A university rehabilitation centre needs a treadmill gait trainer: a powered leg exoskeleton in which patients relearn to walk after a stroke or spinal injury. It must lead a weak leg, yet follow a strong one with little felt resistance. Therapists must see and reach both legs from the side. Patients arrive by wheelchair, and the machine lifts them and carries part of their weight. After a stop or power cut it must hold them, then let them down. Patient and therapist each need a stop button. It runs indoors, all day.

The centre's technical department builds two a year for its own clinics with a local fabrication and machining shop. There is no money for moulds or dies, and tube comes in 6 m bars.

| Need | Target or limit |
|---|---|
| Works cost | at most €150,000 each |
| Patient | up to 140 kg, 1.6 to 1.9 m |
| Room | 5.0 × 3.5 m, ceiling 3.2 m |
| Door on the way in | 1.2 × 2.1 m |
| Mass | at most 1,000 kg |
| Standing surfaces | at most 200 mm above the floor |
| Belt | at least 0.85 m wide, 0 to 2.5 m/s, bears 1,400 N |
| Pelvis, driven | ±175 mm fore and aft, ±125 mm sideways, 450 N |
| Pelvis, free | ±5° about each axis |
| Hip | 20° back, 30° forward, ±15° sideways; 65 N m; 200°/s |
| Knee | bends to 60°; 65 N m; 400°/s |
| Lift | 0.65 m under full load |
| Each handrail | 700 N down, 300 N sideways |
| Supply | 230 V single phase, 5 kW |
| Therapist's screen | VESA 100 mount |

---

## What the numbers ask

The hoist carries 140 × 9.81 = 1,373 N. Each leg needs three driven motions and the pelvis two, so there are eight axes. They must be strong enough to lead and light enough to follow. That second need decides the layout.

## Legs behind the patient, motors on the frame

The obvious exoskeleton is worn, with a motor at each joint. A 750 W gearmotor weighs 6.5 kg. Hung at the knee, 425 mm below the hip, it adds 6.5 × 0.425² = 1.17 kg m². A ±20° swing once a second peaks at 14 rad/s², which costs 16 N m, a quarter of the hip's 65 N m. It would also hide the leg from the therapist.

So a mechanical shadow leg stands 0.9 m behind each of the patient's legs, with a 425 mm thigh and a 380 mm shank. Rods run forward to the pelvis, knees and ankles, and the sides stay open. All eight motors sit on the frame.

## A stage that hangs

Both shadow hips sit on a stage that follows the pelvis. Crossed linear guides would add friction that the patient feels, and cost. Instead the stage hangs on six rods, 950 mm between balls. At 200 mm fore and 150 mm aside it rises 950 − √(950² − 250²) = 33 mm, which the freely hinged rods to the patient take up.

The hip and abduction drive rods are also 950 mm long and run parallel to the hangers, so moving the stage doesn't turn those joints. A hip rod at peak pushes or pulls with 120 N m / (0.12 m × cos 42°) = 1.35 kN. That is more than the stage and legs weigh, so the hangers must push as well as pull. They are tubes, not ropes.

The rods are 20 × 1.5 mm 6061 tube, which buckles at 2.8 kN over 950 mm. A 16 × 1.5 tube buckles at 1.37 kN, which leaves nothing. Carbon tube would be lighter, but the cost target rules it out.

Two push rods 490 mm apart move the stage fore and aft from one rocker. A 76 × 5 mm torsion tube joins the rocker's arms, so the stage can't yaw.

## One motor, two gearboxes

A 750 W servo gives 2.4 N m at 3,000 rpm. Through 50:1 at 94% that is 113 N m and 360°/s, and hip and abduction take it one to one.

The knee needs 400°/s, so its crank is 155 mm against a 120 mm rocker. That gives the shadow knee about 456°/s in mid stride and 72 N m at the ends of a stride. A shin longer than the shadow's turns more slowly, so servos and gearboxes are bought for peaks of 3,600 rpm.

The pelvis cranks are 360 mm long for their travel. With 50:1 they would push 113 / 0.36 = 314 N, which is too little. With 80:1 they give 180 / 0.36 = 500 N. One motor size for all eight axes serves the cost target.

Each hip yoke is 42CrMo4 steel with a 25 mm pin in two double-row 3205 bearings. An 8 mm cross pin holds its lever: 120 N m over 25 mm is 4.8 kN on each 50 mm² section, or 96 MPa. Steel pins and posts stop the hip, knee, abduction and pelvis drives.

## Pivots that point into the knee

A joint's centre lies inside the leg, where no ball can go. So each knee and ankle gets a gimbal of two curved links, whose three pivot axes meet at the joint. The paired 25 × 2 mm rods also point there, so the drives only push and pull them. The pelvis has a larger gimbal that leaves it free to tilt, drop and turn.

Twenty load cells in the rods measure what the patient does, and the controller yields to it. Elastic cords carry the linkage's weight.

## Carrying a patient who bobs

A counterweight would add 140 kg, which brings the machine to 1,020 kg, over its limit of 1,000 kg, and it would have to start and stop with every step. A winch alone would jerk at each step. So a servo winch works in series with two springs of 5.6 N/mm. At 1,373 N they shorten by 123 mm; 10 mm of that is preset, so 113 mm of the 135 mm travel is used. A load pin reads the unloading.

A winch above the patient would put 10.5 kg on a boom that he has to swing as he walks. So it stands on the drive deck, and its rope runs out along the boom. Two falls halve its load to 687 N, against 1,100 N rated. With the trolley at the boom's tip, the weight loads the post's two bearings with about 1,373 × 0.81 / 0.372 = 3.0 kN each, and the rope's pull brings the lower one to about 3.5 kN. A spring brake holds the patient without power, and a battery lowers him.

## A belt that starts under full weight

With friction taken as 0.25, 1,400 N needs 350 N to start. The 14 N m motor would pull only 300 N directly. A 2.2:1 ribbed belt gives about 630 N, and still 3.3 m/s. The motor sits ahead of the belt, under a hood, which leaves 960 mm of belt width and a surface 165 mm up.

The deck is 21 mm plywood with a 1 mm laminate face. It spans 1.12 m between the rails, because a crosspiece welded in under its middle would pass through the belt's loop, and the endless belt couldn't be put on.

## A tall frame through a small door

The arch's centre line is 6.4 m long, more than one bar, so both legs are spliced on over inner sleeves. The frame is mostly 76 × 3 and 50 × 2.5 mm steel tube, in six large welded sections. M12 bolts draw their coped ends together, through bushes that keep the tubes from being crushed. The inner frame is one weldment of about 1.0 × 1.5 × 2.1 m and goes through the door on its back.

## Two a year without tooling

- **Plates** are laser cut. Bearing seats are bored on the mill, and other precise holes are drilled or reamed in jigs. Most levers and brackets are therefore flat.
- **Tubes** are sawn or bent, and coped with hole saws.
- **Leg boxes** are a folded 2 mm skin screwed to 10 mm plates.
- **Leg gimbals** are milled from 6061 plate with pressed bearings. The gimbal arm turns over to serve either side.
- **Pelvis links and heel cradles** are printed in PA12. Their bearings are bonded with 0.4 mm of room, which takes up the scatter of the process.

Motors, rod ends, load cells, winch, harness and most of the electronics are bought.

## Wiring, assembly and service

Motor cables stay on the fixed frame. Sensor cables are tied along the rods, with loops at the pivots. The breakers face out through the back panel.

The outer frame is bolted up first, then the inner frame, drives and stage. The shadow legs are built on the bench. Boom, treadmill, patient linkage and rails follow, and the stops are tested last. Side panels come off by screws.

## Check against the brief

**Room, door, mass.** Door and mass met: every section passes the door when turned. The machine takes 4.2 × 3.1 m and is 2.85 m high, which leaves 5.0 − 4.2 = 0.8 m of the room's length. At a slope of 1 in 12 the ramp named under Lift would be 12 × 0.178 = 2.1 m long. Behind the platform it brings the length to 3.3 + 2.1 = 5.4 m, and in front no less: missed. The platform must be shortened, or a lift take the ramp's place. The mass is 800 kg by estimate, nearer 880 kg when the pieces are added up; to be weighed.

**Patient, surfaces, belt.** Met: the shin slides from 393 to 513 mm, the highest edge stands 178 mm up, and the belt is 960 mm wide and reaches 3.3 m/s. On a strip of deck only 0.3 m wide, 1,400 N makes 392 N m / 22,050 mm³ = 18 MPa; birch plywood bears over 30, but the grade must still be specified. The deck will sag some millimetres under 1,400 N; to be tested.

**Pelvis.** Met: ±200 and ±150 mm, and at least ±8° free. The 500 N grow to 520 N at 175 mm back, but there the hanging stage pulls back with 19% of its load. That leaves 450 N if the load is under 38 kg, which must be added up. Some clearances at the corners of the travel are only 5 mm. At the very end of the travel to the right, near 150 mm, the right leg's elastic cord touches the handrail; within the 125 mm asked for it stays clear, so the controller's limit there must be drawn in.

**Hip and knee.** Ranges and torques met: a 1.8 m patient gets 28° back, 36° forward and a 75° knee, and one of 1.9 m about 26°, 34° and 70°. The shadow hip's ±19° sideways leaves a tall patient, whose leg is longer, about 16°. Torques in a stride are 113 and 72 N m. At the far ends of its travel the shadow knee gives only about 62 N m, which the patient's longer shin raises above 65. Each speed is met alone. At 3,000 rpm the shadow knee turns at 456°/s, and a shin of 465 mm would follow at only about 456 × 380 / 465 = 373°/s. The longest shin needs 3,000 × 400 × 513 / (456 × 380) = 3,553 rpm. The servos are bought to keep their 750 W up to 3,600 rpm. That is 2.0 N m there, or 2.0 × 50 × 0.94 × 360 / 456 = 74 N m at the shadow knee in mid stride. But the rocker turns with the hip too: a knee straightening while the hip swings forward asks 400 + 200 = 600°/s, beyond the drive. If the centre needs both at once, the knee needs a faster gearbox and, to keep its torque, a stronger motor. The patient's knee never quite straightens, because the shadow knee stops at 5°. Only the controller keeps the shanks off the guard, and the knee rod off its rocker in extreme adduction. A power cut disables it, so both need mechanical stops, which aren't in the model yet.

**Lift.** Met: 873 mm of travel less 113 mm of spring leaves 0.76 m. The boom doesn't reach the side platform, so the left rail frame lifts out and the wheelchair rolls onto the belt. The wheelchair's way onto the platform is missed: hauled up the 178 mm edge, the chair could tip with its patient, so a ramp must be added and the platform shortened for it, or a wheelchair lift put in its place.

**Handrails.** 700 N at mid-span gives 323 N m / 2,225 mm³ = 145 MPa in S355: met. 300 N sideways near one end puts 59 N m on the joint there. A ball joint that holds 60 would have no reserve, and a patient who stumbles hangs on this rail, so it stands on toothed hinges. A hinge's M8 lever, tightened with 8 N m, clamps with about 5 kN. On teeth with 45° flanks at a mean radius of 20 mm that holds 5 × 20 = 100 N m even without friction: met by this sum. The hinges must still be tested under both loads, as 700 N on the rail also pries their halves apart. The rail's lean is set in steps of 6°, and both its ends are raised together.

**Supply.** Not shown yet. If belt and hoist peaked together without a limit, they would bring the total to 8 + 12 + 4 + 1 + 1 = 26 A, or 6 kVA. So the belt's inverter is set to take at most 7 A from the mains: 8 + 7 + 4 + 1 + 1 = 21 A, or 4.8 kVA. Whether the belt then keeps 2.5 m/s under 1,400 N has to be tested, and the total measured, as the eight drives' 8 A is only an estimate for walking. If they draw more, they need a limit too.

**Screen, stops, side access, holding and lowering.** Met: VESA 100, three stop buttons and open sides. Holding isn't shown: the brake must bear 687 N × 0.04 m = 27 N m at the drum, and the maker must state its torque. Lowering by battery is to be tested. How lightly the legs follow is to be tested.

**Cost.** Not costed: parts and hours must be priced before release. The shared motor, aluminium rods and tool-free processes serve it.

**Open points.**

- Ramp or wheelchair lift: the model that follows has neither yet, and there is no release without one.
- Rail hinges and inverter limit: to be tested before the first patient walks.
- All-day running: not shown; the drives' heat and the wear of belt and rod ends must be worked out.

design.py (build123d, millimetres) builds the pieces and their assembly, and ends with product, the parts list, where each made piece names the folder of its shop programs. Its other words: bodies: what moves as one, the first standing still; joins: how the copies of a body hold; joints: a tree, each at 0 in the pose drawn; stops: copies that meet at the end of a range; loops: pins that close a linkage; couples: gears, screws, belts and cables; springs: their two ends; cables: drawn only; order: each copy with the way it comes from, and how far; show: about six seconds of the product at work; slings: cloth or cord fast to two bodies; carries: the load of its use; yearly: how many are made in a year; spec: the ratings, loads, sizes and flows of such a product; drives: what moves each axis; tools: tool points with their payload. Part 1 of 8:

FILE: design.py
"""X runs to the patient's left, y to the rear, z up. Paired parts are laid out for the left (side +1) and mirrored."""

import math
from collections import defaultdict
from contextlib import contextmanager
from functools import cache

from build123d import *


# Outer frame. Lengths along the arch are measured up its leaning plane.
ARCH_D, ARCH_WALL, ARCH_R = 76, 3, 480
ARCH_X, ARCH_Y, ARCH_Z, ARCH_LEAN = 735, 130, 150, 20
ARCH_HEEL, ARCH_KINK, ARCH_SPLICE, ARCH_TOP_TUBE, ARCH_TAPER = -80, 840, 1060, 2385, 9.4
TUBE_D, TUBE_WALL, COPE_TRIM = 50, 2.5, 10
SILL_Z, BASE_Z, BASE_FRONT, REAR_CROSS_Y = 185, 128, -2810, 860
BOW_RISE, BOW_LEAD, BOW_R, BOW_CORNER_R = 14, 100, 1290, 100
STAY_FOOT, STAY_HEAD = 950, 37
SPLICE_SCREW, EAR_AT, CORNER_D, CORNER_TOP, CORNER_X = 1130, 790, 40, 375, 460
SPLICE_SLEEVE, SPLICE_SPAN = (69.85, 6), (1020, 1170)  # 2 3/4 inch tube
SADDLE_BOLT, SADDLE_BUSH_D, TUBE_NUT_L = 12, 22, 25
# A bolted saddle: how far its bush reaches out and in from the axis that it crosses, where its nut begins, and its bolt's length
SADDLES = {"Leg": (46, 42, 52, 120), "Stay": (59, 59, 72, 150), "Tube": (26, 22, 28, 80)}
BRACE_TOP, BRACE_FOOT_Y, LUG_T, LUG_W, LUG_REACH, TONGUE_REACH = 765, -515, 8, 60, 32, 45
BUSH_D, BUSH_PROUD, FOOT_BUSH_Z, FOOT_THREAD, BUSH_THREAD = 30, 7, 96, 16, 46
FOOT_D, FOOT_H, FOOT_STUD = 80, 35, 100
SILL_FOOT_Y, REAR_FOOT_X, BASE_FOOT_YS = 250, 660, (-665, -2340)
TAB_W, TAB_L, TAB_T, TAB_HOLE = 30, 36, 6, 22
TIE_BAR, TIE_BAR_Z, TIE_BOLT_XS, EARTH_Y = (20, 35), 32.5, (660, 740), 590
PANEL_T, PANEL_GAP, PANEL_CORNER, PORT_D, PORT_Z = 2, 4, 12, 200, 750
HOOD_OUT, HOOD_TOP, HOOD_FOOT, HOOD_APEX, HOOD_SCREWS = 25, 2355, 1850, 2010, (1895, 2320)
COVER_SPAN, COVER_TABS, COVER_LIFT = 92, (5, 48, 87), 0.15
BACK_PANEL_FOOT, BACK_TAB_ZS = 160, (420, 880)
SWITCH_PLATE_XS, SWITCH_PLATE_H, SWITCH_Z, SWITCH_TAB_PITCH, SWITCH_WINDOW_GAP = (-708, -340), 200, 700, 140, 12  # carries the mains switch and the breakers outside the back panel

# Inner frame
BOX, BOX_WALL, PLATE_T = 40, 3, 10
CAGE_X, CAGE_FRONT, CAGE_REAR, CAGE_TOP, CAGE_BOLT_YS = 420, 500, 810, 1350, (435, 750)
TRUSS_D, TRUSS_WALL, DECK_Z, DECK_T, DECK_X, DECK_YS = 40, 2, 2274, 8, 465, (-560, 200)
SIDE_TRUSS_OUT = 55  # from the front post to the foot of a side truss, which leaves the rear hanger room to swing
RIB_X, RIB_FRONT, RIB_BOLT_Y, SHIM_T = 250, -660, -636, 2
BULKHEAD_X, BULKHEAD_Z, BULKHEAD_BOLT_ZS = (-440, 605), (270, 1080), (330, 700, 1040)
GUARD_STANDOFF, GUARD_SCREWS = 62, ((-380, 860), (120, 860), (-380, 290), (170, 290))
GUARD_OUTLINE = ((-560, 235), (290, 235), (165, 520), (235, 900), (-440, 930), (-560, 640))

# Gearmotors: 750 W servo on a planetary gearbox with a flange output
GEARBOX_W, GEARBOX_L, SERVO_W, SERVO_L, ENCODER_D, ENCODER_L = 90, 75, 80, 95, 70, 30
SPIGOT_D, CASE_PCD, OUTPUT_D, OUTPUT_PCD, OUTPUT_H, OUTPUT_RECESS, MOUNT_W = 80, 100, 63, 50, 20, (31.5, 4), 110
CRANK_R, KNEE_CRANK_R, PELVIS_CRANK_R, CRANK_T, CRANK_HUB, EYE_R, KNEE_DRIVE_Y = 120, 155, 360, 15, 33, 15, 60
ROCKER_Y, ROCKER_Z, ROCKER_T, SHAFT_D, STUB_D = 730, 810, 12, 32, 20
TORSION_TUBE, ROCKER_HUB, SHAFT_END, COUPLING, DOG_HUB, DOG_L = (76, 5), 46, 330, (88, 68), 26, 85
PILOT_PLAY = 0.12  # on the diameter of the rocker flange's pilot: it takes up the scatter of the dowel's place
SIDE_DRIVE_X, SIDE_DRIVE_Z, SIDE_CRANK_HUB = 500, 900, 36
SIDE_SWING, ROCKER_SWING = 25, 34
# Posts that stop the cranks of the abduction and the pelvis, and the degrees by which they lie beyond the controller's limits
STOP_POST, OVERRUN, SIDE_OVERRUN = (20, 26), 3, 1.5

# Rods
ROD_D, ROD_WALL, FORWARD_D, FORWARD_WALL, HANG, KNEE_ROD = 20, 1.5, 25, 2, 950, 960
BALL_D, BALL_W, BALL_NECK, ROD_EYE_D, ROD_EYE_W, ROD_STUD = 19, 30, 11, 28, 8, 42
BALL_STANDOFF, KNEE_BALL_STANDOFF = 10, 16  # under the balls of the hip rods and the side rod, and of the knee rods: a rod that leans stays off its lever
NUT_AT, NUT_H, INSERT_FLANGE, INSERT_L, GLUE_LINE = 22, 4, 4, 26, 0.1
CELL_D, CELL_L, CELL_STUD = 25, 36, 16

# Stage
HIP_X, HIP_Y, HIP_Z = 170, -180, 1170
BEAM_GAP, BEAM_T, BEAM_H, BEAM_HUB, BEAM_BORE = 75, 30, 36, 39, 45
YOKE_BEARING, YOKE_HOUSING_L, YOKE_HOUSING_BORE, YOKE_HOUSING_SPIGOT, YOKE_HOUSING_PCD = "3205", 40, 38, 5, 66
# The controller keeps the stage within 150 to each side and 200 fore and aft; its tails and push rods pass the front posts in the corners of that field too.
STAGE_T, STAGE_X, STAGE_ARM, STAGE_RAIL, STAGE_TAIL, STAGE_REAR, STAGE_BAR = 20, 325, 45, 30, 65, 255, (20, 95)
FRONT_HANGER_X, SIDE_HANGER_YS, PUSH_Y, SIDE_ROD_X, SIDE_ROD_Y = 250, (-60, 150), 240, -310, 240

# Shadow legs. Their plates are drawn with the upper pivot at the origin, x to the rear.
THIGH, SHANK, LEG_PLATE_T, SKIN_T, SKIN_R = 425, 380, 10, 2, 2
THIGH_W, THIGH_NOSE, THIGH_BELLY, THIGH_SKIN = 136, 23, (115, -140), (-48, -465)
SHANK_W, SHANK_NOSE, SHANK_BELLY, SHANK_SKIN = 108, 18, (95, -100), (-14, -392)
THIGH_SCREWS = (*((-12, y) for y in range(-70, -371, -75)), (85, -145), (58, -255), (25, -370))
SHANK_SCREWS = (*((-9, y) for y in range(-70, -341, -90)), (72, -105), (50, -215), (17, -340))
HEM_HOLE_XS, HEM_HOLES_UP, HEM_HOLE_D = (16, 48), 12, 4  # a row across the lower edge of a thigh's front
SKIN_SCREW, BACK_SCREWS, BACK_END = 5, (0.1, 0.3, 0.5, 0.7), 0.74  # shares of the rear edge
AXLE_D, AXLE_BODY, AXLE_THREAD, YOKE_HEAD, YOKE_NECK, YOKE_PIN, YOKE_FILLET = 15, 20, 20, 34, 32, 25, 1
COUPLER_R, COUPLER_SET, KNEE_DRIVE_SET, KNEE_ROCKER_U, KNEE_ROCKER_HUB, KNEE_ROCKER_EYE, WASHER_T = 65, 48, 28, 18, 25, 13, 3  # inside the thigh
KNEE_STOP_SHARE, KNEE_STOP_D, KNEE_STOP_SINK, ROCKER_LIP_BORE, LEVER_PIN = 0.4, 20, 9, 28, (8, 50)
HIP_STOP_D, HIP_STOP_SPIGOT, FLEXION_STOP_R, STOP_EAR_R = 16, (10, 9), 44, 14
# A shadow leg is shorter than the patient's, so it turns further. Its hip and knee end on steel stops, and the controller keeps 2 deg short of those of the hip and of the knee's flexion.
# That gives a patient of 1.8 m 28 deg of extension and 36 of flexion at the hip, and 75 deg at the knee, which is still bent when the shadow knee is on its stop.
# The controller also keeps a shadow shank within 80 deg of the upright, and clear of the guard.
HIP_RANGE, KNEE_RANGE, ABDUCTION, SWING_HIP, SWING_KNEE = (-32, 42), (5, 92), 19, 12, 55
HIP_KNEE, KNEE_HIP = 30, 30  # with the knee bent so far the hip runs through its range clear of the belt, and likewise the knee
# hip flexion, knee flexion, droop from the shadow's knee to the patient's, and pitch of the foot, for the left and the right leg
POSE = {1: (29, 28, 3.8, 0), -1: (-11.5, 14, 2.5, 22)}

# Patient's side
REACH, JOINT_X, FORK_T, FORK_NECK, FORK_EYE, FORK_BORE, ROD_STANDOFF = 900, 120, 40, 16, 20, 30, 20
HUB_L, HUB_GAP, LIP, HIP_LINK_T = 27, 3, 3, 28
GIMBAL_BEARING, SMALL_BEARING, GIMBAL_THREAD, GIMBAL_LIP_BORE = "3201", "3200", 16, 27
BOND_GAP = 0.4  # on a diameter: the epoxy round a bearing takes up the scatter of a sintered piece
BAR_X, BAR_W, BAR_TOP, BAR_L, SHIN, SHIN_ROD_D, ANKLE_BLOCK_D = 95, 30, 18, 285, 465, 14, 50
SHIN_SETTINGS, SHIN_ROD_IN, SHIN_BORE, DIMPLE = range(393, 514, 12), 95, 170, (6.2, 2.5)  # for patients of 1.5 to 2.0 m
GIMBAL_REAR, GIMBAL_TURN, GIMBAL_DIP, GIMBAL_H, GIMBAL_WEB, GIMBAL_BEND, GIMBAL_EDGE = 155, 46, 30, 46, 14, 70, 4
GIMBAL_RISE, GIMBAL_TWIST = {"knee": 12, "ankle": 18}, 16  # the first pivots slope up, so that the links stay off the calf and the belt
ANKLE_DISC, ANKLE_COVER_T = 84, 3
CUFF_AT, CUFF_T, CUFF_H, CUFF_BACK, CUFF_LEG, CUFF_PAD_T, HANDLE_AT, HANDLE_D, HANDLE_WALL = 100, 6, 90, 15, 60, 8, 87, 14, 2.5
CUFF_STRAP_W, CUFF_STRAP_SCREW, CUFF_FRONT, SHIN_PAD = 38, 33, 75, (70, 15, 60)
CORD_X, CORD_LUG_REACH, CORD_LUG_T, CORD_SEAT, CORD_STANDOFF, CORD_D = 400, 52, 12, 29, 96, 8  # the stand-off keeps a cord clear of the widest hip link
CORD_EYE_L, CORD_HOOK, CORD_RATCHET = 40, (60, 28, 5), (22, 36, 62)
BALANCE_X, BALANCE_TOP_Y, BALANCE_SEAT, EYE_BOLT, CORD_RING = 45, -470, 30, (18, 14, 4, 13), (9, 2.5)  # the two cords that carry the pelvis' linkage
REST_X, REST_W, REST_T, REST_HEEL, REST_SCREW_XS, REST_SCREW_Y = 245, 40, 10, 8, (236, 270), -5
HEEL_R, HEEL_T, HEEL_DROP, HEEL_SWING, STRAP_T, STRAP_W = 47, 5, 74, 25, 2, 25
PELVIS_ROD_XS, PELVIS_BORE_XS, PELVIS_DROOP, PELVIS_RANGE = (302, -302, 10), (130, -130, -90), 3, (-8, 15)  # hips from 0.79 to 1.11 m above the belt
PELVIS_YOKE, CROSS_BAR, CROSS_BAR_R, PELVIS_DIP, PELVIS_SWING = (300, 50, 35), (400, 50, 35), 200, 35, 14  # behind the patient
PELVIS_HUB, PELVIS_WEB, PELVIS_BEARING, PELVIS_PIN_D = (76, 60), 50, "6205", 25
WAIST_W, WAIST_D, WAIST_R, WAIST_T, WAIST_Z, BRACKET_W, BRACKET_T, BRACKET_H = 370, 270, 110, 14, (-35, 155), 300, 12, 44
# Each side of the pelvis' fitting slides out from where it stands by one of these, for hips of 314 to 454 mm inside the belt; the handrails are set out by at least as much, in steps of about 20 mm
HIP_SETTINGS, LINK_SOCKET_X, LINK_SOCKET_WALL, LINK_SOCKET_FLOOR, SLIDE_PLAY, LOCK_PIN, LOCK_PIN_X = range(-14, 57, 14), 56, 7, 8, 0.3, (8, 50), 100
WING_T, WING_R, WING_END, WING_CLAMP_XS, LINK_SLEEVE = 10, 20, 43, (111, 134), (12, 20, 3)
WING_PLAY, HOOK_PLAY = 0.6, 0.8  # under a link sleeve's flange and in a back hook: more than rolled plate strays from its thickness
BACK_PLATE_W, BACK_PLATE_T, BACK_HOOK_X, BACK_HOOK, PLUNGER_PIN = 144, 6, 20, (22, 8, 14), 8
WEBBING_W, WEBBING_T, LEG_LOOP_X, RISER_TURN, SEAM_L, HOOK_TAB_L = 45, 2.5, 50, 35, 68, 85

# Boom and spreader
POST_Y, POST_D, BOOM_L, BOOM_W, BOOM_Z, CHANNEL = -762, 44, 930, 112, 2495, (80, 35, 4)
HOUSING_D, HOUSING_H, HOUSING_PCD, SHOULDER_BORE, WHEEL_D, SHEAVE_D, SHEAVE_W = 100, 40, 76, 44, 70, 64, 16
ROPE_R = SHEAVE_D / 2 - 2.5
TROLLEY_PITCH = 4 * ROPE_R  # so that both falls of the rope hang plumb
SPREADER_Z, SPREADER_L, SPREADER_W, CHEEK, STRAP_X = 2130, 470, 50, (70, 95, 20), 205
STRAP_DROP, STRAP_SPREAD, HOOK_L, HOOK_W, HOOK_WIRE, ADJUSTER_L, ADJUSTER_AT = 230, 62, 95, 42, 8, 36, 150
STAY_D, POST_THREAD, ROPE_HOLE, STOP_SLEEVE = 12, 24, 12, (20, 5)
WINCH_Y, WINCH_H, DRUM_D, HOIST_AT, HOIST_UNIT = -400, 70, 80, (365, -300), (150, 240, 110)
SPRING_YS, SPRING_X, SPRING_H, SPRING_BORE, SPRING_BLOCK, LOAD_PIN_H, SPRING_TRAVEL = (-260, 100), 29, 30, 22, (40, 80, 60), 24, 135
SPRING_WIRE, SPRING_D, SPRING_COILS, SPRING_FREE, SPRING_STOP_WALL = 4.5, 36, 24, 290, 2

# Treadmill
BELT_Z, BELT_W, BELT_T, ROLLER_D, ROLLER_WALL, ROLLER_L, ROLLER_YS = 165, 960, 3, 90, 4, 1000, (-140, -2700)
SIDE_X, SIDE_H, SIDE_WALL, SIDE_Z, SIDE_YS, CROSS_YS = 580, 80, 4, 95, (-200, -3050), (-400, -1420, -2300)
BOARD_T, BOARD_YS, DAMPER_T, TREAD_X, TREAD_T, TREAD_SKIRT, TREAD_REAR = 22, (-200, -2640), 5, (485, 690), 3, 85, -64
FACING_T, TAKE_UP = 1, (-12, 35)  # the deck's sliding face, and the travel of the rear roller that tightens the belt
BOARD_SCREW_YS = (-300, -860, -1420, -1980, -2540)
ROLLER_AXLE_D, ROLLER_PULLEY_D, MOTOR_PULLEY_D, FLYWHEEL_D = 25, 110, 50, 170  # under the hood
RIBS, RIB_PITCH, RIB_ANGLE, GROOVE_DEPTH, GROOVE_ROOT = 8, 2.34, 40, 2.25, 0.4  # ribbed belt PJ, ISO 9982
MOTOR_Y, MOTOR_X, MOTOR_BED_T, MOTOR_SLIDE, TRAY_YS = -2924, 474, 6, 24, (-2815, -2560)
MOTOR_H, MOTOR_L, MOTOR_SHAFT, MOTOR_SHAFT_L, MOTOR_KEY, MOTOR_FOOT_T, MOTOR_FOOT_ZS, MOTOR_FOOT_SPAN = 90, 353, 24, 50, (8, 15), 11, (-56, -181), 140  # IEC frame 90L
MOTOR_HOOD_Z, MOTOR_HOOD_YS, MOTOR_HOOD_SLOPE, RUBBER_FOOT = 305, (-2708, -3056), 65, (50, 20, 60)

# Handrails, each set to its own height and width
RAIL_POST_YS, SOCKET_TOP, SOCKET_SCREW_ZS, SOCKET_D, SOCKET_WALL, STUB_Y, STUB_TOP = (-590, -2435), 240, (192, 226), 54, 5.8, -2760, 345
RAIL_POST_D, RAIL_POST_WALL, RAIL_KNEE_Z, RAIL_LEAN, RAIL_POST_L, POST_PLUG_L = 42, 3, 450, 27, 275, 90
SLIDER_D, SLIDER_WALL, SLIDER_L, LOW_RAIL_D, LOW_RAIL_Z, GUSSET_D, GUSSET_RUN = 35, 2.5, 340, 30, 290, 25, 190
SLIDER_HOLES, SLIDER_HOLE_D, POST_LEVER_L = range(193, 330, 34), 8.5, 50  # the holes are counted from the hinge
RAIL_D, RAIL_WALL, RAIL_R, RAIL_H, RAIL_NECK, HINGE_FOOT_L = 35, 2, 80, 197, 50, 72
HANDRAIL_WALL, HINGE_D, HINGE_T, RAIL_STUD, RAIL_STUD_AT = 3, 50, 13, 16, 36
RAIL_SET = {1: (480, 3, -1460), -1: (548, 15, -1530)}  # hinge along the post, lean of the rail (in steps of 6 from the post's), place of the stop box
STOP_BOX, STOP_BOX_H, STOP_HEAD_D, SADDLE_H, SADDLE_SCREW = 68, 50, 32, 28, 25

# Platform, screen stand, pendant and cabinet
PLATFORM_X, PLATFORM_YS, PLATFORM_NOTCH, PLATFORM_T, MAT_T, JOIST_H = (702, 1620), (200, -2180), (800, -720), 18, 3, 100
JOIST_XS, JOIST_SCREW_YS, TRIM = (850, 1560), (100, -990, -2080), (25, 2)
POLE_X, POLE_Y, POLE_D, POLE_TOP, POLE_SOCKET, POLE_SOCKET_WALL, POLE_FOOT_R = -1195, -1000, 50, 1750, (63, 270), 6, 310
SCREEN, SCREEN_Z, VESA, VESA_T, SHELF_Z, SHELF_REACH, SHELF_T = (570, 375, 50), 1485, 100, 8, 1000, 130, 6
PENDANT_X, PENDANT_Y, PENDANT_HOOK_Z, PENDANT_Z, PENDANT = 575, -705, 2400, 1265, (62, 55, 215)
PENDANT_CABLE_D, ARCH_TIES, BOW_TIES = 6, (60, 10, -40, -70), (-7, 0, 15)  # degrees from the top
PENDANT_HEAD, PENDANT_GRIP, PENDANT_PANEL, PENDANT_BUTTON_ZS = 120, 44, (34, 74, 2), (56, 92)
CABINET, CABINET_Z, CABINET_T = (720, 440, 190), 510, 1.5
AMPLIFIER, AMPLIFIER_PITCH, UPPER_ROW, LOWER_ROW = (55, 170, 150), 80, 85, -125
PCB, PCB_CORNER, PCB_HOLES, PCB_HOLE_D, PCB_SPACER, CHANNEL_PITCH, PLUG_INSET = (120, 60, 1.6), 3, (112, 52), 3.2, 6, 17, 9

# Standard parts by thread size
PITCH = {3: 0.5, 4: 0.7, 5: 0.8, 6: 1, 8: 1.25, 10: 1.5, 12: 1.75, 16: 2, 20: 1.5}  # M20 is the glands' fine thread
CLEAR = {3: 3.4, 4: 4.5, 5: 5.5, 6: 6.6, 8: 9, 10: 11, 12: 13.5, 16: 17.5}
SOCKET_HEAD = {3: (5.5, 3, 2.5), 4: (7, 4, 3), 5: (8.5, 5, 4), 6: (10, 6, 5), 8: (13, 8, 6), 10: (16, 10, 8), 12: (18, 12, 10), 16: (24, 16, 14)}
BUTTON_HEAD = {4: (7.6, 2.2, 2.5), 5: (9.5, 2.75, 3), 6: (10.5, 3.3, 4), 8: (14, 4.4, 5), 10: (17.5, 5.5, 6)}
NUT = {5: (8, 4.7), 6: (10, 5.2), 8: (13, 6.8), 10: (16, 8.4), 16: (24, 14.8)}
LOCK_NUT_H = {8: 9.2, 10: 11.4}
RIVET_NUT = {6: (9, 13, 1.5, 18, 6.5), 10: (13, 19, 2, 24.5, 10)}  # hole, head, its height, length and thread
BEARING = {"6002": (15, 32, 9), "6205": (25, 52, 15), "3002": (15, 32, 13), "3205": (25, 52, 20.6), "3201": (12, 32, 15.9), "3200": (10, 30, 14)}
BEARING_GRAMS = {"3002": 45, "3205": 190, "3201": 58, "3200": 51}  # the double-row ones
PRESS_FIT = 0.02
EDGE_BREAK = 0.3  # on the cut edges that hands and feet meet, of pieces too large to tumble

STEEL, STRONG_STEEL, STAINLESS, SHAFT_STEEL, ALLOY_STEEL = "mild steel S235", "structural steel S355", "stainless steel 304", "steel C45", "alloy steel 42CrMo4"
ALU, ALU_SHEET = "aluminium 6061-T6", "aluminium 5052-H32"
BLUE, BLACK, WHITE, GREY, RED = "#a9c0e0 paint", "#1c1c1e paint", "#f1f0ec paint", "#aeb4b6 paint", "#d62a26 plastic"
ANODISED, BRIGHT, CREAM, CREAM_PAINT = "#b4b3ae anodised", "polished stainless steel", "#ecebe2 plastic", "#ecebe2 paint"

X, Y, Z = Vector(1, 0, 0), Vector(0, 1, 0), Vector(0, 0, 1)
SIDES = {1: "left", -1: "right"}
STANDING = (Align.CENTER, Align.CENTER, Align.MIN)


# ---------------------------------------------------------------- geometry helpers

def sin(degrees):
    return math.sin(math.radians(degrees))


def cos(degrees):
    return math.cos(math.radians(degrees))


def tan(degrees):
    return math.tan(math.radians(degrees))


def flip(point, side):
    point = Vector(point)
    return Vector(side * point.X, point.Y, point.Z)


def square_to(vector, axis):
    """The unit vector that is nearest to vector and square to axis."""
    axis = Vector(axis).normalized()
    return (Vector(vector) - axis * axis.dot(Vector(vector))).normalized()


def on_axis(origin, z_dir, x_dir=None, side=1):
    """The place of a piece that is symmetric about its XZ plane."""
    z_dir = flip(z_dir, side).normalized()
    return Plane(flip(origin, side), x_dir=None if x_dir is None else square_to(flip(x_dir, side), z_dir), z_dir=z_dir)


def on_face(origin, x_dir, y_dir, side=1):
    """The place of a piece that is symmetric about its XY plane."""
    x_dir = flip(x_dir, side).normalized()
    return Plane(flip(origin, side), x_dir=x_dir, z_dir=x_dir.cross(flip(y_dir, side)))


def spot(plane, x=0.0, y=0.0, z=0.0):
    return plane.origin + plane.x_dir * x + plane.y_dir * y + plane.z_dir * z


def shifted(plane, x=0.0, y=0.0, z=0.0):
    return Plane(spot(plane, x, y, z), x_dir=plane.x_dir, z_dir=plane.z_dir)


def polar(radius, degrees):
    return radius * cos(degrees), radius * sin(degrees)


def circle_of(pcd, count=4, start=45):
    return [polar(pcd / 2, start + 360 * k / count) for k in range(count)]


def corners(width, height):
    return [(a * width / 2, b * height / 2) for a in (-1, 1) for b in (-1, 1)]


class Run:
    """A straight member from a to b; its own z runs along it."""

    def __init__(self, a, b, across):
        self.a, self.b = Vector(a), Vector(b)
        self.length, self.way = (self.b - self.a).length, (self.b - self.a).normalized()
        self.plane = on_axis(self.a, self.way, across)

    def place(self, side=1):
        return on_axis(self.a, self.way, self.plane.x_dir, side)


# ---------------------------------------------------------------- features

def drill(at, along, d, depth):
    with Locations(Plane(Vector(at), z_dir=Vector(along))):
        Cylinder(d / 2, depth, align=STANDING, mode=Mode.SUBTRACT)


def through(at, along, d, reach=None):
    reach = reach or 3 * d
    drill(Vector(at) - Vector(along).normalized() * reach, along, d, 2 * reach)


def tapped(at, along, d, depth):
    """A blind thread with its tap drill, which runs two pitches deeper."""
    drill(at, along, d, depth)
    drill(at, along, tap_drill(d), depth + 2 * PITCH[d])


def tap_drill(d):
    return round(d - PITCH[d] + 0.01, 1)


def bearing_seat(size):
    """The bore that a bearing is pressed into, and its depth."""
    return BEARING[size][1] - PRESS_FIT, BEARING[size][2]


def cope(plane, at, along, d):
    """A hole-saw cut for the tube that passes through at, both given in the product's frame."""
    centre = plane.to_local_coords(Vector(at))
    through(centre, plane.to_local_coords(Vector(at) + Vector(along)) - centre, d)


def holes(points, d):
    with Locations(*points):
        Circle(d / 2, mode=Mode.SUBTRACT)


def outline(points, mode=Mode.ADD):
    """A polygon, whichever way round its points are listed."""
    turn = sum(a[0] * b[1] - a[1] * b[0] for a, b in zip(points, [*points[1:], points[0]]))
    Polygon(*(points if turn > 0 else points[::-1]), align=None, mode=mode)


def lobes(*circles):
    """The hull of circles (x, y, r), listed anticlockwise."""
    ends = []
    for (x0, y0, r0), (x1, y1, r1) in zip(circles, [*circles[1:], circles[0]]):
        out = math.degrees(math.atan2(y1 - y0, x1 - x0) - math.acos((r0 - r1) / math.hypot(x1 - x0, y1 - y0)))
        ends.append((Vector(x0, y0) + Vector(polar(r0, out)), Vector(x1, y1) + Vector(polar(r1, out))))
    with BuildLine() as rim:
        for (a, b), (c, _) in zip(ends, [*ends[1:], ends[0]]):
            Line(a, b)
            TangentArc(b, c, tangent=b - a)
    return Face(rim.wire())


def slab(sketch, thickness):
    extrude(sketch.sketch, amount=thickness / 2, both=True)


def straight_tube(d, wall, start, end):
    with BuildSketch(Plane.XY.offset(start)) as ring:
        Circle(d / 2)
        Circle(d / 2 - wall, mode=Mode.SUBTRACT)
    extrude(ring.sketch, amount=end - start)


def box_tube(width, height, wall, start, end):
    with BuildSketch(Plane.XY.offset(start)) as section:
        RectangleRounded(width, height, 2 * wall)
        RectangleRounded(width - 2 * wall, height - 2 * wall, wall, mode=Mode.SUBTRACT)
    extrude(section.sketch, amount=end - start)


def bend_arcs(points, radii):
    """For each corner of a bent path: where its bend starts, its middle, where it ends, and its angle."""
    points = [Vector(p) for p in points]
    for before, corner, after, radius in zip(points, points[1:], points[2:], radii):
        way_in, way_out = (corner - before).normalized(), (after - corner).normalized()
        angle = way_in.get_angle(way_out)
        middle = corner + (way_out - way_in).normalized() * (radius / cos(angle / 2) - radius)
        yield corner - way_in * radius * tan(angle / 2), middle, corner + way_out * radius * tan(angle / 2), angle


def bent_tube(points, radii, d, wall=None):
    here = Vector(points[0])
    with BuildLine() as path:
        for start, middle, end, _ in bend_arcs(points, radii):
            Line(here, start)
            ThreePointArc(start, middle, end)
            here = end
        Line(here, points[-1])
    with BuildSketch(Plane(Vector(points[0]), z_dir=Vector(points[1]) - Vector(points[0]))) as ring:
        Circle(d / 2)
        if wall:
            Circle(d / 2 - wall, mode=Mode.SUBTRACT)
    sweep(ring.sketch, path.line)


def turned(profile):
    """Revolves the half section (radius, z) about z."""
    with BuildSketch(Plane.XZ) as half:
        outline(profile)
    revolve(half.sketch, Axis.Z)


def sleeve(d, bore, length, edge=0.3):
    turned([(bore / 2, 0), (d / 2 - edge, 0), (d / 2, edge), (d / 2, length - edge), (d / 2 - edge, length), (bore / 2, length)])


def k_factor(radius, thickness):
    return 0.38 if radius <= thickness else 0.43 if radius <= 3 * thickness else 0.5


def allowance(angle, radius, thickness):
    return math.radians(abs(angle)) * (radius + k_factor(radius, thickness) * thickness)


def folded(flat, thickness, bends):
    """Folds a flat blank. Each bend is (from, to, angle, radius), and its flange lies to the left of the line."""
    base, far = flat, 3000
    for start, end, angle, radius in bends:
        line = Plane(Vector(start), x_dir=Vector(end) - Vector(start), z_dir=Z)
        half = allowance(angle, radius, thickness) / 2
        beyond = lambda y: Face.make_rect(2 * far, far, shifted(line, 0, y + far / 2))
        pivot = Axis(spot(line, 0, -half, thickness + radius if angle > 0 else -radius), line.x_dir * math.copysign(1, angle))
        root = [spot(line, x, -half, z) for x, z in ((0, 0), (0, thickness), ((Vector(end) - Vector(start)).length, thickness), ((Vector(end) - Vector(start)).length, 0))]
        revolve(Face(Wire.make_polygon(root)), pivot, abs(angle))
        for flange in base.cut(Face.make_rect(2 * far, far, shifted(line, 0, half - far / 2))).faces():
            add(Solid.extrude(flange, Z * thickness).translate(line.y_dir * -2 * half).rotate(pivot, abs(angle)))
        base = base.cut(beyond(-half))
    extrude(base.faces(), amount=thickness, dir=Z)


def break_edges(part, thickness):
    """Chamfers a sheet's cut edges, but for those of its screw holes. What the router can't take, being folded or of steel, is brushed by hand to this size."""
    rim = lambda face: sum(edge.length for edge in face.edges())
    skins = [face for face in part.faces() if 2 * face.area / rim(face) > thickness]
    edges = [edge for face in skins for wire in face.wires() if wire.length > math.pi * CLEAR[8] for edge in wire.edges()]
    chamfer([edge for edge in edges if edges.count(edge) == 1], EDGE_BREAK)


def break_ends(part, along=Axis.Z):
    """Chamfers the sawn ends of a section; they are brushed by hand."""
    first, *_, last = part.faces().sort_by(along)
    chamfer(first.edges() + last.edges(), EDGE_BREAK)


def fold_line(inside, angle, radius, thickness):
    """Where a bend's line lies in the flat, if the inner faces would meet at inside."""
    return inside - radius * tan(abs(angle) / 2) + allowance(angle, radius, thickness) / 2


def unfolded(inside, along, angle, radius, thickness):
    """Where a point of a flange lies in the flat; along is measured from where the inner faces would meet."""
    return inside + along - 2 * radius * tan(abs(angle) / 2) + allowance(angle, radius, thickness)


# ---------------------------------------------------------------- the list of pieces

PIECES = {}


def list_made(names, material, finish):
    for name in names:
        PIECES[name] = {"folder": name.lower().replace(" ", "_"), "material": material, "finish": finish}


def made(name, material, finish):
    list_made([name], material, finish)
    return cache


def bought(name, sold_as, material, finish, grams, *threads, **more):
    PIECES[name] = {"bought": sold_as, "material": material, "finish": finish, "grams": grams, **({"threads": list(threads)} if threads else {}), **more}
    return cache


def thread(d, start, end, male=False):
    return {"male": male, "d": d, "pitch": PITCH[d], "from": list(start), "to": list(end)}


# ---------------------------------------------------------------- standard parts

def hex_socket(top, across, depth):
    with BuildSketch(Plane.XY.offset(top)) as key:
        RegularPolygon(across / 2, 6, major_radius=False)
    extrude(key.sketch, amount=-depth, mode=Mode.SUBTRACT)


@cache
def make_screw(d, length):
    head, height, key = SOCKET_HEAD[d]
    with BuildPart() as screw:
        turned([(0, -length), (d / 2 - 0.6, -length), (d / 2, 0.6 - length), (d / 2, 0), (head / 2, 0), (head / 2, 0.9 * height), (head / 2 - 0.1 * height, height), (0, height)])
        hex_socket(height, key, 0.55 * height)
    return screw.part


@cache
def make_button_screw(d, length):
    head, height, key = BUTTON_HEAD[d]
    with BuildPart() as screw:
        with BuildSketch(Plane.XZ):
            with BuildLine():
                Polyline((0.3 * head, height), (0, height), (0, -length), (d / 2 - 0.5, -length), (d / 2, 0.5 - length), (d / 2, 0), (head / 2, 0), (head / 2, 0.15 * height))
                RadiusArc((head / 2, 0.15 * height), (0.3 * head, height), -0.6 * head)
            make_face()
        revolve(axis=Axis.Z)
        hex_socket(height, key, 0.6 * height)
    return screw.part


@cache
def make_set_screw(d, length):
    with BuildPart() as screw:
        turned([(0, -length), (d / 2 - 0.6, -length), (d / 2, 0.6 - length), (d / 2, 0), (0, 0)])
        hex_socket(0, d / 2, d / 2)
    return screw.part


@cache
def make_nut(d, height=None):
    with BuildPart() as nut:
        with BuildSketch():
            RegularPolygon(NUT[d][0] / 2, 6, major_radius=False)
            Circle(d / 2, mode=Mode.SUBTRACT)
        extrude(amount=height or NUT[d][1])
    return nut.part


@cache
def make_lock_nut(d):
    across, height = NUT[d]
    with BuildPart() as nut:
        add(make_nut(d))
        turned([(d / 2, height), (0.47 * across, height), (0.4 * across, LOCK_NUT_H[d]), (d / 2, LOCK_NUT_H[d])])
    return nut.part


def rivet_nut(d):
    """Before it is set; its head stands on z = 0."""
    hole, head, height, length, threaded = RIVET_NUT[d]
    body, neck, end = hole / 2 - 0.05, hole / 2 - 0.95, height - length
    with BuildPart() as nut:
        turned([(d / 2, end), (body, end), (body, 0), (head / 2, 0), (head / 2, height), (neck, height), (neck, end + threaded), (d / 2, end + threaded)])
    return nut.part


@bought("Small rivet nut", "blind rivet nut M6, flat head, sheet 3-5.5, steel", "zinc steel", "zinc steel", 4.7, thread(6, (0, 0, -10), (0, 0, -16.5)))
def make_small_rivet_nut():
    return rivet_nut(6)


@bought("Large rivet nut", "blind rivet nut M10, flat head, sheet 3.5-6, steel", "zinc steel", "zinc steel", 12, thread(10, (0, 0, -12.5), (0, 0, -22.5)))
def make_large_rivet_nut():
    return rivet_nut(10)


M6_WASHER_T = 1.6


def m6_washer(d):
    with BuildPart() as washer:
        straight_tube(d, (d - 6.4) / 2, 0, M6_WASHER_T)
    return washer.part


@bought("Plain washer", "plain washer ISO 7089 for M6, 12 x 1.6", "zinc steel", "zinc steel", 1)
def make_plain_washer():
    return m6_washer(12)


@bought("Large washer", "large washer ISO 7093 for M6, 18 x 1.6", "zinc steel", "zinc steel", 2.8)
def make_large_washer():
    return m6_washer(18)


@cache
def make_shim():
    with BuildPart() as washer:
        straight_tube(20, 4.75, 0, SHIM_T)
    return washer.part


@cache
def make_dowel(d, length):
    with BuildPart() as dowel:
        sleeve(d, 0, length, 0.5)
    return dowel.part


@cache
def make_insert(d, length):
    with BuildPart() as insert:
        straight_tube(d + 1, 0.5, -length, 0)
    return insert.part


@cache
def make_bearing_ring(size, inner):
    bore, outside, width = BEARING[size]
    race = bore + 0.32 * (outside - bore)
    # The balls of a double-row bearing are drawn as one rib of the outer ring, which runs in the inner ring's raceway
    balls = lambda gap: [(race / 2 + gap - sunk, z) for sunk, z in ((0, 2 + gap), (1, 3 + gap), (1, width - 3 - gap), (0, width - 2 - gap))] if size in BEARING_GRAMS else []
    with BuildPart() as ring:
        if inner:
            turned([(bore / 2, 0), (race / 2, 0), *balls(0), (race / 2, width), (bore / 2, width)])
            if size == YOKE_BEARING:  # its edge clears the fillet of its shaft
                chamfer(ring.edges().filter_by(GeomType.CIRCLE).group_by(SortBy.RADIUS)[0], YOKE_FILLET + 0.1)
        else:  # the seals lie a little below the faces
            r0, r1, r2 = race / 2 + 0.05, outside / 2 - 0.14 * (outside - bore), outside / 2
            turned([(r0, 0.3), (r1, 0.3), (r1, 0), (r2, 0), (r2, width), (r1, width), (r1, width - 0.3), (r0, width - 0.3), *reversed(balls(0.05))])
    return ring.part


LEVELLING_FOOT = "swivel machine foot, stud M16 x 100, plastic base 80, 800 kg"


@bought("Leveller stud", LEVELLING_FOOT, "zinc steel", "zinc steel", 220, thread(FOOT_THREAD, (0, 0, FOOT_H), (0, 0, FOOT_H + FOOT_STUD), True))
def make_leveller_stud():
    with BuildPart() as stud:
        turned([(0, 13), (6, 13), (6, FOOT_H), (FOOT_THREAD / 2, FOOT_H), (FOOT_THREAD / 2, FOOT_H + FOOT_STUD), (0, FOOT_H + FOOT_STUD)])
        with Locations((0, 0, 13.5)):
            Sphere(10.5)
        with BuildSketch(Plane.XY.offset(FOOT_H)):
            RegularPolygon(12, 6, major_radius=False)
        extrude(amount=-9)
    return stud.part


@bought("Leveller base", LEVELLING_FOOT, "pa6", "black plastic", 30)
def make_leveller_base():
    with BuildPart() as base:
        turned([(0, 0), (FOOT_D / 2, 0), (FOOT_D / 2, 5), (18, 14), (15, 18.5), (0, 18.5)])
        with Locations((0, 0, 13.5)):
            Sphere(10.52, mode=Mode.SUBTRACT)
    return base.part


@bought("Rubber foot", "machine foot, stud M10 x 60, rubber base 50, 150 kg", "zinc steel", "black rubber", 90, thread(10, (0, 0, RUBBER_FOOT[1]), (0, 0, sum(RUBBER_FOOT[1:])), True))
def make_rubber_foot():
    d, height, stud = RUBBER_FOOT
    with BuildPart() as foot:
        turned([(0, 0), (d / 2 - 2, 0), (d / 2, 2), (d / 2, 10), (10, height), (5, height), (5, height + stud), (0, height + stud)])
    return foot.part


def tube_plug(d, wall):  # its ribs are 1 mm larger than the bore when free, and are drawn as one squeezed shank
    with BuildPart() as plug:
        turned([(0, 4), (d / 2 - 3, 4), (d / 2, 2), (d / 2, 0), (d / 2 - wall, 0), (d / 2 - wall, -11), (d / 2 - wall - 1, -12), (0, -12)])
    return plug.part


@bought("Plug 76", "ribbed tube plug 76 x 3", "LDPE", "black plastic", 22)
def make_plug_76():
    return tube_plug(ARCH_D, ARCH_WALL)


@bought("Plug 50", "ribbed tube plug 50 x 2.5", "LDPE", "grey plastic", 10)
def make_plug_50():
    return tube_plug(TUBE_D, TUBE_WALL)


@bought("Plug 42", "ribbed tube plug 42 x 3", "LDPE", "black plastic", 8)
def make_plug_42():
    return tube_plug(RAIL_POST_D, RAIL_POST_WALL)


def clamp_lever(d, stud, length):
    hub = 0.28 * length
    with BuildPart() as lever:
        for x, z, w, h in ((0, 0.28, 0.62, 0.5), (0.3, 0.34, 0.54, 0.42), (0.65, 0.48, 0.62, 0.42), (1, 0.55, 0.66, 0.38)):
            with BuildSketch(Plane((x * length, 0, z * length), x_dir=Y, z_dir=X)):
                Ellipse(w * hub / 2, h * hub / 2)
        loft()
        turned([(0, -stud), (d / 2 - 0.8, -stud), (d / 2, 0.8 - stud), (d / 2, 0), (d, 0), (d, 0.1 * length),
                (hub / 2 + 0.5, 0.1 * length), (0.45 * hub, 0.38 * length), (0.36 * hub, 0.4 * length), (0, 0.4 * length)])
    return lever.part


@bought("Clamp lever", "adjustable clamping lever M8 x 25, lever 78 mm", "zinc", "black paint", 137, thread(8, (0, 0, 0), (0, 0, -25), True))
def make_clamp_lever():
    return clamp_lever(8, 25, 78)


@bought("Post lever", "adjustable clamping lever M8 x 50, lever 78 mm", "zinc", "black paint", 147, thread(8, (0, 0, 0), (0, 0, -POST_LEVER_L), True))
def make_post_lever():
    return clamp_lever(8, POST_LEVER_L, 78)


@bought("Wing lever", "adjustable clamping lever M8 x 25, lever 63 mm", "zinc", "black paint", 75, thread(8, (0, 0, 0), (0, 0, -25), True))
def make_wing_lever():
    return clamp_lever(8, 25, 63)


@bought("Eye bolt", "eye bolt DIN 580 M8, 140 kg", "zinc steel", "zinc steel", 60, thread(8, (0, 0, 0), (0, 0, -EYE_BOLT[3]), True))
def make_eye_bolt():
    height, ring, wire, stud = EYE_BOLT
    with BuildPart() as bolt:
        turned([(0, -stud), (3.4, -stud), (4, 0.6 - stud), (4, 0), (10, 0), (10, 3), (6, 6), (0, 6)])
        with Locations(Plane((0, 0, height + 0.5), z_dir=X)):
            Torus(ring, wire)
    return bolt.part


@bought("Small clamp lever", "adjustable clamping lever M6 x 12, lever 45 mm", "zinc", "black paint", 35, thread(6, (0, 0, 0), (0, 0, -12), True))
def make_small_clamp_lever():
    return clamp_lever(6, 12, 45)


# ---------------------------------------------------------------- outer frame

ARCH = on_face((0, ARCH_Y, ARCH_Z), X, (0, -sin(ARCH_LEAN), cos(ARCH_LEAN)))


def arch_x(along):
    return ARCH_X - max(along - ARCH_KINK, 0) * tan(ARCH_TAPER)


def arch_point(along):
    return spot(ARCH, arch_x(along), along)


def leg_at_height(z):
    return arch_point((z - ARCH_Z) / cos(ARCH_LEAN))


KINK = arch_point(ARCH_KINK)
UPPER_LEG = (arch_point(ARCH_TOP_TUBE) - KINK).normalized()
ARCH_APEX = ARCH_KINK + ARCH_X / tan(ARCH_TAPER)
CROWN = spot(ARCH, 0, ARCH_APEX - ARCH_R / sin(ARCH_TAPER) + ARCH_R)
ARCH_LEG_PATH = [(ARCH_X, ARCH_HEEL, 0), (ARCH_X, ARCH_KINK, 0), (arch_x(ARCH_SPLICE), ARCH_SPLICE, 0)], [ARCH_R]
ARCH_PATH = [(arch_x(ARCH_SPLICE), ARCH_SPLICE, 0), (0, ARCH_APEX, 0), (-arch_x(ARCH_SPLICE), ARCH_SPLICE, 0)], [ARCH_R]

# Above the kink each side leans inward; below it the side is upright.
FLANK = on_face((ARCH_X, 0, KINK.Z), Y, square_to(UPPER_LEG, Y))
SKIRT = on_face(FLANK.origin, Y, Z)
FLANK_LEAN = FLANK.y_dir.get_angle(Z)
BOW_START = FLANK.to_local_coords(arch_point(ARCH_TOP_TUBE))
BOW_CENTRE = BOW_START + Vector(polar(BOW_LEAD, BOW_RISE)) + Vector(polar(BOW_R, BOW_RISE - 90))
BOW_REAR = BOW_CENTRE.X + BOW_R


def bow_point(degrees):
    """A point on the bow's arc, counted rearward from its top."""
    return spot(FLANK, BOW_CENTRE.X + BOW_R * sin(degrees), BOW_CENTRE.Y + BOW_R * cos(degrees))


def bow_way(degrees):
    return FLANK.x_dir * cos(degrees) - FLANK.y_dir * sin(degrees)


def bow_path(side):
    peak = spot(FLANK, BOW_REAR, BOW_START.Y + (BOW_REAR - BOW_START.X) * tan(BOW_RISE))
    points = [arch_point(ARCH_TOP_TUBE), peak, spot(FLANK, BOW_REAR), Vector(ARCH_X, BOW_REAR, SILL_Z), leg_at_height(SILL_Z)]
    return [flip(p - FLANK.origin, side) for p in points], [BOW_R, BOW_CORNER_R, BOW_CORNER_R]


TOP_TUBE = Run(flip(arch_point(ARCH_TOP_TUBE), -1), arch_point(ARCH_TOP_TUBE), ARCH.y_dir)
FRONT_CROSS = Run(flip(leg_at_height(SILL_Z), -1), leg_at_height(SILL_Z), ARCH.y_dir)
REAR_CROSS = Run((-ARCH_X, REAR_CROSS_Y, SILL_Z), (ARCH_X, REAR_CROSS_Y, SILL_Z), Y)
SILL = Run((CAGE_X, FRONT_CROSS.a.Y, SILL_Z), (CAGE_X, REAR_CROSS_Y, SILL_Z), Z)
BASE = Run(leg_at_height(BASE_Z), (ARCH_X, BASE_FRONT, BASE_Z), Z)
STAY = Run(arch_point(STAY_FOOT), bow_point(STAY_HEAD), Y)
BRACE_HEAD = arch_point(BRACE_TOP) + ARCH.z_dir * (ARCH_D / 2 + LUG_REACH)
CORNER = Run((CORNER_X, FRONT_CROSS.a.Y, SILL_Z), arch_point(CORNER_TOP), ARCH.y_dir)
BRACE = Run(Vector(ARCH_X + LUG_T, BRACE_FOOT_Y, BASE_Z + TUBE_D / 2 + LUG_REACH), BRACE_HEAD + X * LUG_T, Y)


# The frame comes apart into the arch, two bows, the rear cross tube with its sills, and two base tubes, which each pass a door of 1.2 x 2.1 m.
# Where two of these meet, the coped end holds a nut, and a bolt draws it onto the other tube through a bush that keeps this from being crushed.
# Each saddle of the left side: its kind, where the axes cross, and the way that the coped tube leaves.
FRAME_SADDLES = {
    "bow top": ("Leg", TOP_TUBE.b, bow_way(-BOW_RISE)), "stay": ("Stay", STAY.a, STAY.way), "bow foot": ("Leg", FRONT_CROSS.b, Y),
    "base": ("Leg", BASE.a, BASE.way), "sill": ("Tube", SILL.a, SILL.way), "rear": ("Tube", REAR_CROSS.b, -X),
}
SPLICE = on_axis(arch_point(SPLICE_SCREW), UPPER_LEG, ARCH.z_dir)


def bush_hole(saddle, side=1):
    _, at, way = FRAME_SADDLES[saddle]
    return flip(at, side), flip(way, side), SADDLE_BUSH_D


def mirrored(part):
    with BuildPart() as other:
        add(mirror(part, Plane.YZ, mode=Mode.PRIVATE))
    return other.part


@made("Arch", STEEL, BLUE)
def make_arch():
    with BuildPart() as arch:
        bent_tube(*ARCH_PATH, ARCH_D, ARCH_WALL)
        for side in SIDES:
            cope(ARCH, *bush_hole("bow top", side))
            drill((side * arch_x(SPLICE_SCREW), SPLICE_SCREW, 0), Z, CLEAR[8], ARCH_D)
    return arch.part


@made("Left arch leg", STEEL, BLUE)
def make_left_arch_leg():  # spliced to the arch, as a bar is 6 m long
    with BuildPart() as leg:
        bent_tube(*ARCH_LEG_PATH, ARCH_D, ARCH_WALL)
        for saddle in ("stay", "bow foot", "base"):
            cope(ARCH, *bush_hole(saddle))
    return leg.part


@made("Right arch leg", STEEL, BLUE)
def make_right_arch_leg():
    return mirrored(make_left_arch_leg())


@made("Splice sleeve", STEEL, BLUE)
def make_splice_sleeve():  # lines the leg up with the arch, and backs their weld
    with BuildPart() as tube:
        straight_tube(*SPLICE_SLEEVE, *(along - SPLICE_SCREW for along in SPLICE_SPAN))
        drill((0, 0, 0), X, 8, ARCH_D)
    return tube.part


list_made([f"{kind} bush" for kind in SADDLES], STEEL, BLUE)

@cache
def make_saddle_bush(kind):
    with BuildPart() as bush:
        sleeve(SADDLE_BUSH_D - 0.2, CLEAR[SADDLE_BOLT], sum(SADDLES[kind][:2]), 0.5)
    return bush.part


@made("Tube nut", STEEL, BLUE)
def make_tube_nut():
    with BuildPart() as plug:
        sleeve(TUBE_D - 2 * TUBE_WALL - 0.2, SADDLE_BOLT, TUBE_NUT_L, 1)
    return plug.part


@made("Left bow", STEEL, BLUE)
def make_left_bow():
    frame = Plane(FLANK.origin)
    with BuildPart() as bow:
        bent_tube(*bow_path(1), TUBE_D, TUBE_WALL)
        cope(frame, arch_point(ARCH_TOP_TUBE), UPPER_LEG, ARCH_D)
        cope(frame, leg_at_height(SILL_Z), ARCH.y_dir, ARCH_D)
        cope(frame, (ARCH_X, SILL_FOOT_Y, SILL_Z), Z, BUSH_D)
        cope(frame, *bush_hole("rear"))
    return bow.part


@made("Right bow", STEEL, BLUE)
def make_right_bow():
    return mirrored(make_left_bow())


def coped_tube(run, cuts, d=TUBE_D, wall=TUBE_WALL, trim=(0, 0)):
    with BuildPart() as tube:
        straight_tube(d, wall, trim[0], run.length - trim[1])
        for cut in cuts:
            cope(run.plane, *cut)
    return tube.part


@made("Top tube", STEEL, BLUE)
def make_top_tube():
    return coped_tube(TOP_TUBE, [(TOP_TUBE.a, flip(UPPER_LEG, -1), ARCH_D), (TOP_TUBE.b, UPPER_LEG, ARCH_D)])


@made("Front cross tube", STEEL, BLUE)
def make_front_cross_tube():
    return coped_tube(FRONT_CROSS, [*((end, ARCH.y_dir, ARCH_D) for end in (FRONT_CROSS.a, FRONT_CROSS.b)), *(bush_hole("sill", side) for side in SIDES)])


@made("Corner tube", STEEL, BLUE)
def make_corner_tube():
    return coped_tube(CORNER, [(CORNER.a, X, TUBE_D), (CORNER.b, ARCH.y_dir, ARCH_D)], CORNER_D)


@made("Rear cross tube", STEEL, BLUE)
def make_rear_cross_tube():
    bushes = [((side * REAR_FOOT_X, REAR_CROSS_Y, SILL_Z), Z, BUSH_D) for side in SIDES]
    return coped_tube(REAR_CROSS, [(REAR_CROSS.a, Y, TUBE_D), (REAR_CROSS.b, Y, TUBE_D), *bushes], trim=(COPE_TRIM, COPE_TRIM))


@made("Sill tube", STEEL, BLUE)
def make_sill_tube():
    bushes = [((CAGE_X, y, SILL_Z), Z, BUSH_D) for y in CAGE_BOLT_YS]
    return coped_tube(SILL, [(SILL.a, X, TUBE_D), (SILL.b, X, TUBE_D), *bushes], trim=(COPE_TRIM, COPE_TRIM))


@made("Base tube", STEEL, BLUE)
def make_base_tube():
    return coped_tube(BASE, [(BASE.a, ARCH.y_dir, ARCH_D), *(((ARCH_X, y, BASE_Z), Z, BUSH_D) for y in BASE_FOOT_YS)])


@made("Stay tube", STEEL, BLUE)
def make_stay_tube():
    return coped_tube(STAY, [(STAY.a, UPPER_LEG, ARCH_D), (STAY.b, bow_way(STAY_HEAD), TUBE_D + 1)], trim=(0, COPE_TRIM))


@made("Brace tube", STEEL, BLUE)
def make_brace_tube():
    return coped_tube(BRACE, [], trim=(TONGUE_REACH + TAB_T, TONGUE_REACH + TAB_T))


@made("Brace cap", STEEL, BLUE)
def make_brace_cap():
    with BuildPart() as cap:
        with BuildSketch() as disc:
            Circle(TUBE_D / 2)
            holes([(0, TUBE_D / 4)], 5)  # vent
        slab(disc, TAB_T)
    return cap.part


def lug(width, reach, eye):
    """A plate that stands on y = 0 with its bolt hole at y = reach."""
    with BuildPart() as plate:
        with BuildSketch() as shape:
            outline([(-width / 2, 0), (width / 2, 0), (eye, reach), (-eye, reach)])
            with Locations((0, reach)):
                Circle(eye)
            holes([(0, reach)], CLEAR[10])
        slab(shape, LUG_T)
    return plate.part


@made("Brace tongue", STEEL, BLUE)
def make_brace_tongue():
    return lug(36, TONGUE_REACH, 16)


@made("Brace lug", STEEL, BLUE)
def make_brace_lug():
    return lug(LUG_W, LUG_REACH, 17)


def foot_bush(length):
    with BuildPart() as bush:
        sleeve(BUSH_D - 0.2, tap_drill(FOOT_THREAD), length, 1)
        drill((0, 0, 0), Z, FOOT_THREAD, BUSH_THREAD)
    return bush.part


@made("Short bush", STEEL, BLUE)
def make_short_bush():
    return foot_bush(TUBE_D + 2 * BUSH_PROUD)


@made("Long bush", STEEL, BLUE)
def make_long_bush():
    return foot_bush(SILL_Z + TUBE_D / 2 + 3 - FOOT_BUSH_Z)


@made("Panel tab", STEEL, BLUE)
def make_panel_tab():
    with BuildPart() as tab:
        with BuildSketch() as shape:
            Rectangle(TAB_W, TAB_L, align=(Align.CENTER, Align.MIN))
            fillet(shape.vertices().group_by(Axis.Y)[-1], 8)
            holes([(0, TAB_HOLE)], 6)
        slab(shape, TAB_T)
    return tab.part


@made("Rail socket", STEEL, BLUE)
def make_rail_socket():
    with BuildPart() as socket:
        straight_tube(SOCKET_D, SOCKET_WALL, COPE_TRIM, SOCKET_TOP - BASE_Z)
        through((0, 0, 0), X, TUBE_D)
        for z in SOCKET_SCREW_ZS:
            drill((0, 0, z - BASE_Z), Y, CLEAR[10], SOCKET_D)
    return socket.part


@made("Tie lug", STEEL, BLUE)
def make_tie_lug():  # hangs from a base tube
    inner, low, high = TIE_BOLT_XS[0] - 20 - ARCH_X, TIE_BAR_Z - TIE_BAR[1] / 2 - BASE_Z, TIE_BAR_Z + TIE_BAR[1] / 2 - BASE_Z
    with BuildPart() as plate:
        with BuildSketch() as shape:
            outline([(inner, low), (TUBE_D / 2, low), (TUBE_D / 2, -COPE_TRIM), (-TUBE_D / 2, -COPE_TRIM), (-TUBE_D / 2 - 10, high + 25), (inner, high)])
            holes([(0, 0)], TUBE_D)
            holes([(x - ARCH_X, TIE_BAR_Z - BASE_Z) for x in TIE_BOLT_XS], CLEAR[10])
        slab(shape, LUG_T)
    return plate.part


@made("Tie bar", STEEL, BLUE)
def make_tie_bar():  # passes under the treadmill, and keeps the base tubes from twisting under the handrails
    with BuildPart() as bar:
        Box(2 * ARCH_X + TUBE_D, *TIE_BAR)
        break_ends(bar.part, Axis.X)
        for x in TIE_BOLT_XS:
            for side in SIDES:
                through((side * x, 0, 0), Y, CLEAR[10])
    return bar.part


RIB_Z = DECK_Z + DECK_T + BOX / 2


@made("Deck lug", STEEL, BLUE)
def make_deck_lug():  # hangs from the top tube
    bolt = (RIB_BOLT_Y - TOP_TUBE.a.Y, RIB_Z - TOP_TUBE.a.Z)
    with BuildPart() as plate:
        with BuildSketch() as shape:
            add(lobes((0, 0, 22), (*bolt, 19)))
            holes([(0, 0)], TUBE_D)
            holes([bolt], CLEAR[10])
        slab(shape, LUG_T)
    return plate.part


@made("Cord lug", STEEL, BLUE)
def make_cord_lug():
    with BuildPart() as plate:
        with BuildSketch() as shape:
            add(lobes((0, 0, 22), (CORD_LUG_REACH, 0, 12)))
            holes([(0, 0)], TUBE_D)
            holes([(CORD_LUG_REACH, 0)], 8.2)
        slab(shape, CORD_LUG_T)
    return plate.part


def pivot_lug(reach, radius, cuts):
    """A round shelf whose straight edge, reach from its centre, is welded to a tube."""
    with BuildPart() as plate:
        with BuildSketch() as shape:
            Circle(radius)
            with Locations((0, reach)):
                Rectangle(3 * radius, radius, align=(Align.CENTER, Align.MIN), mode=Mode.SUBTRACT)
            for points, d in cuts:
                holes(points, d)
        slab(shape, PLATE_T)
    return plate.part


@made("Lower pivot lug", STEEL, BLUE)
def make_lower_pivot_lug():
    return pivot_lug(TOP_TUBE.a.Y - TUBE_D / 2 - POST_Y, HOUSING_D / 2 + 12, [(circle_of(HOUSING_PCD, 3, -90), CLEAR[8])])


@made("Upper pivot lug", STEEL, BLUE)
def make_upper_pivot_lug():
    return pivot_lug(POST_Y - CROWN.Y - ARCH_D / 2 - 0.3, 52, [([(0, 0)], 20)])


PENDANT_LUG = Plane((PENDANT_X, PENDANT_Y, PENDANT_HOOK_Z))


def pendant_lug_blank():
    root = leg_at_height(PENDANT_HOOK_Z) - PENDANT_LUG.origin
    with BuildSketch() as shape:
        add(lobes((root.X, root.Y, 22), (0, 0, 14)))
        holes([(0, 0)], CLEAR[8])
    return shape.face()


@made("Pendant lug", STEEL, BLUE)
def make_pendant_lug():
    with BuildPart() as plate:
        extrude(pendant_lug_blank(), amount=TAB_T / 2, both=True)
        cope(PENDANT_LUG, leg_at_height(PENDANT_HOOK_Z), UPPER_LEG, ARCH_D)
    return plate.part


# ---------------------------------------------------------------- panels

def tab_on(at, along, inward, d, sag=-0.04):
    """A tab's place on a tube; sag keeps its corners off the inside of a bend."""
    inward = square_to(inward, along)
    return on_face(at + inward * (d / 2 + sag), along, inward)


def bow_tab(degrees):
    return tab_on(bow_point(degrees), bow_way(degrees), spot(FLANK, BOW_CENTRE.X, BOW_CENTRE.Y) - bow_point(degrees), TUBE_D, 0.09)


FRONT_TABS = [tab_on(arch_point(1380), UPPER_LEG, Y, ARCH_D), bow_tab(-10), bow_tab(12), tab_on(STAY.a + STAY.way * 1100, STAY.way, -Y, TUBE_D)]
REAR_TABS = [tab_on(STAY.a + STAY.way * 600, STAY.way, Y, TUBE_D), bow_tab(44), bow_tab(78)]
SKIRT_TABS = [tab_on(Vector(ARCH_X, BOW_REAR, 350), Z, -Y, TUBE_D), tab_on(arch_point(140), ARCH.y_dir, Y, ARCH_D), tab_on(arch_point(700), ARCH.y_dir, Y, ARCH_D)]
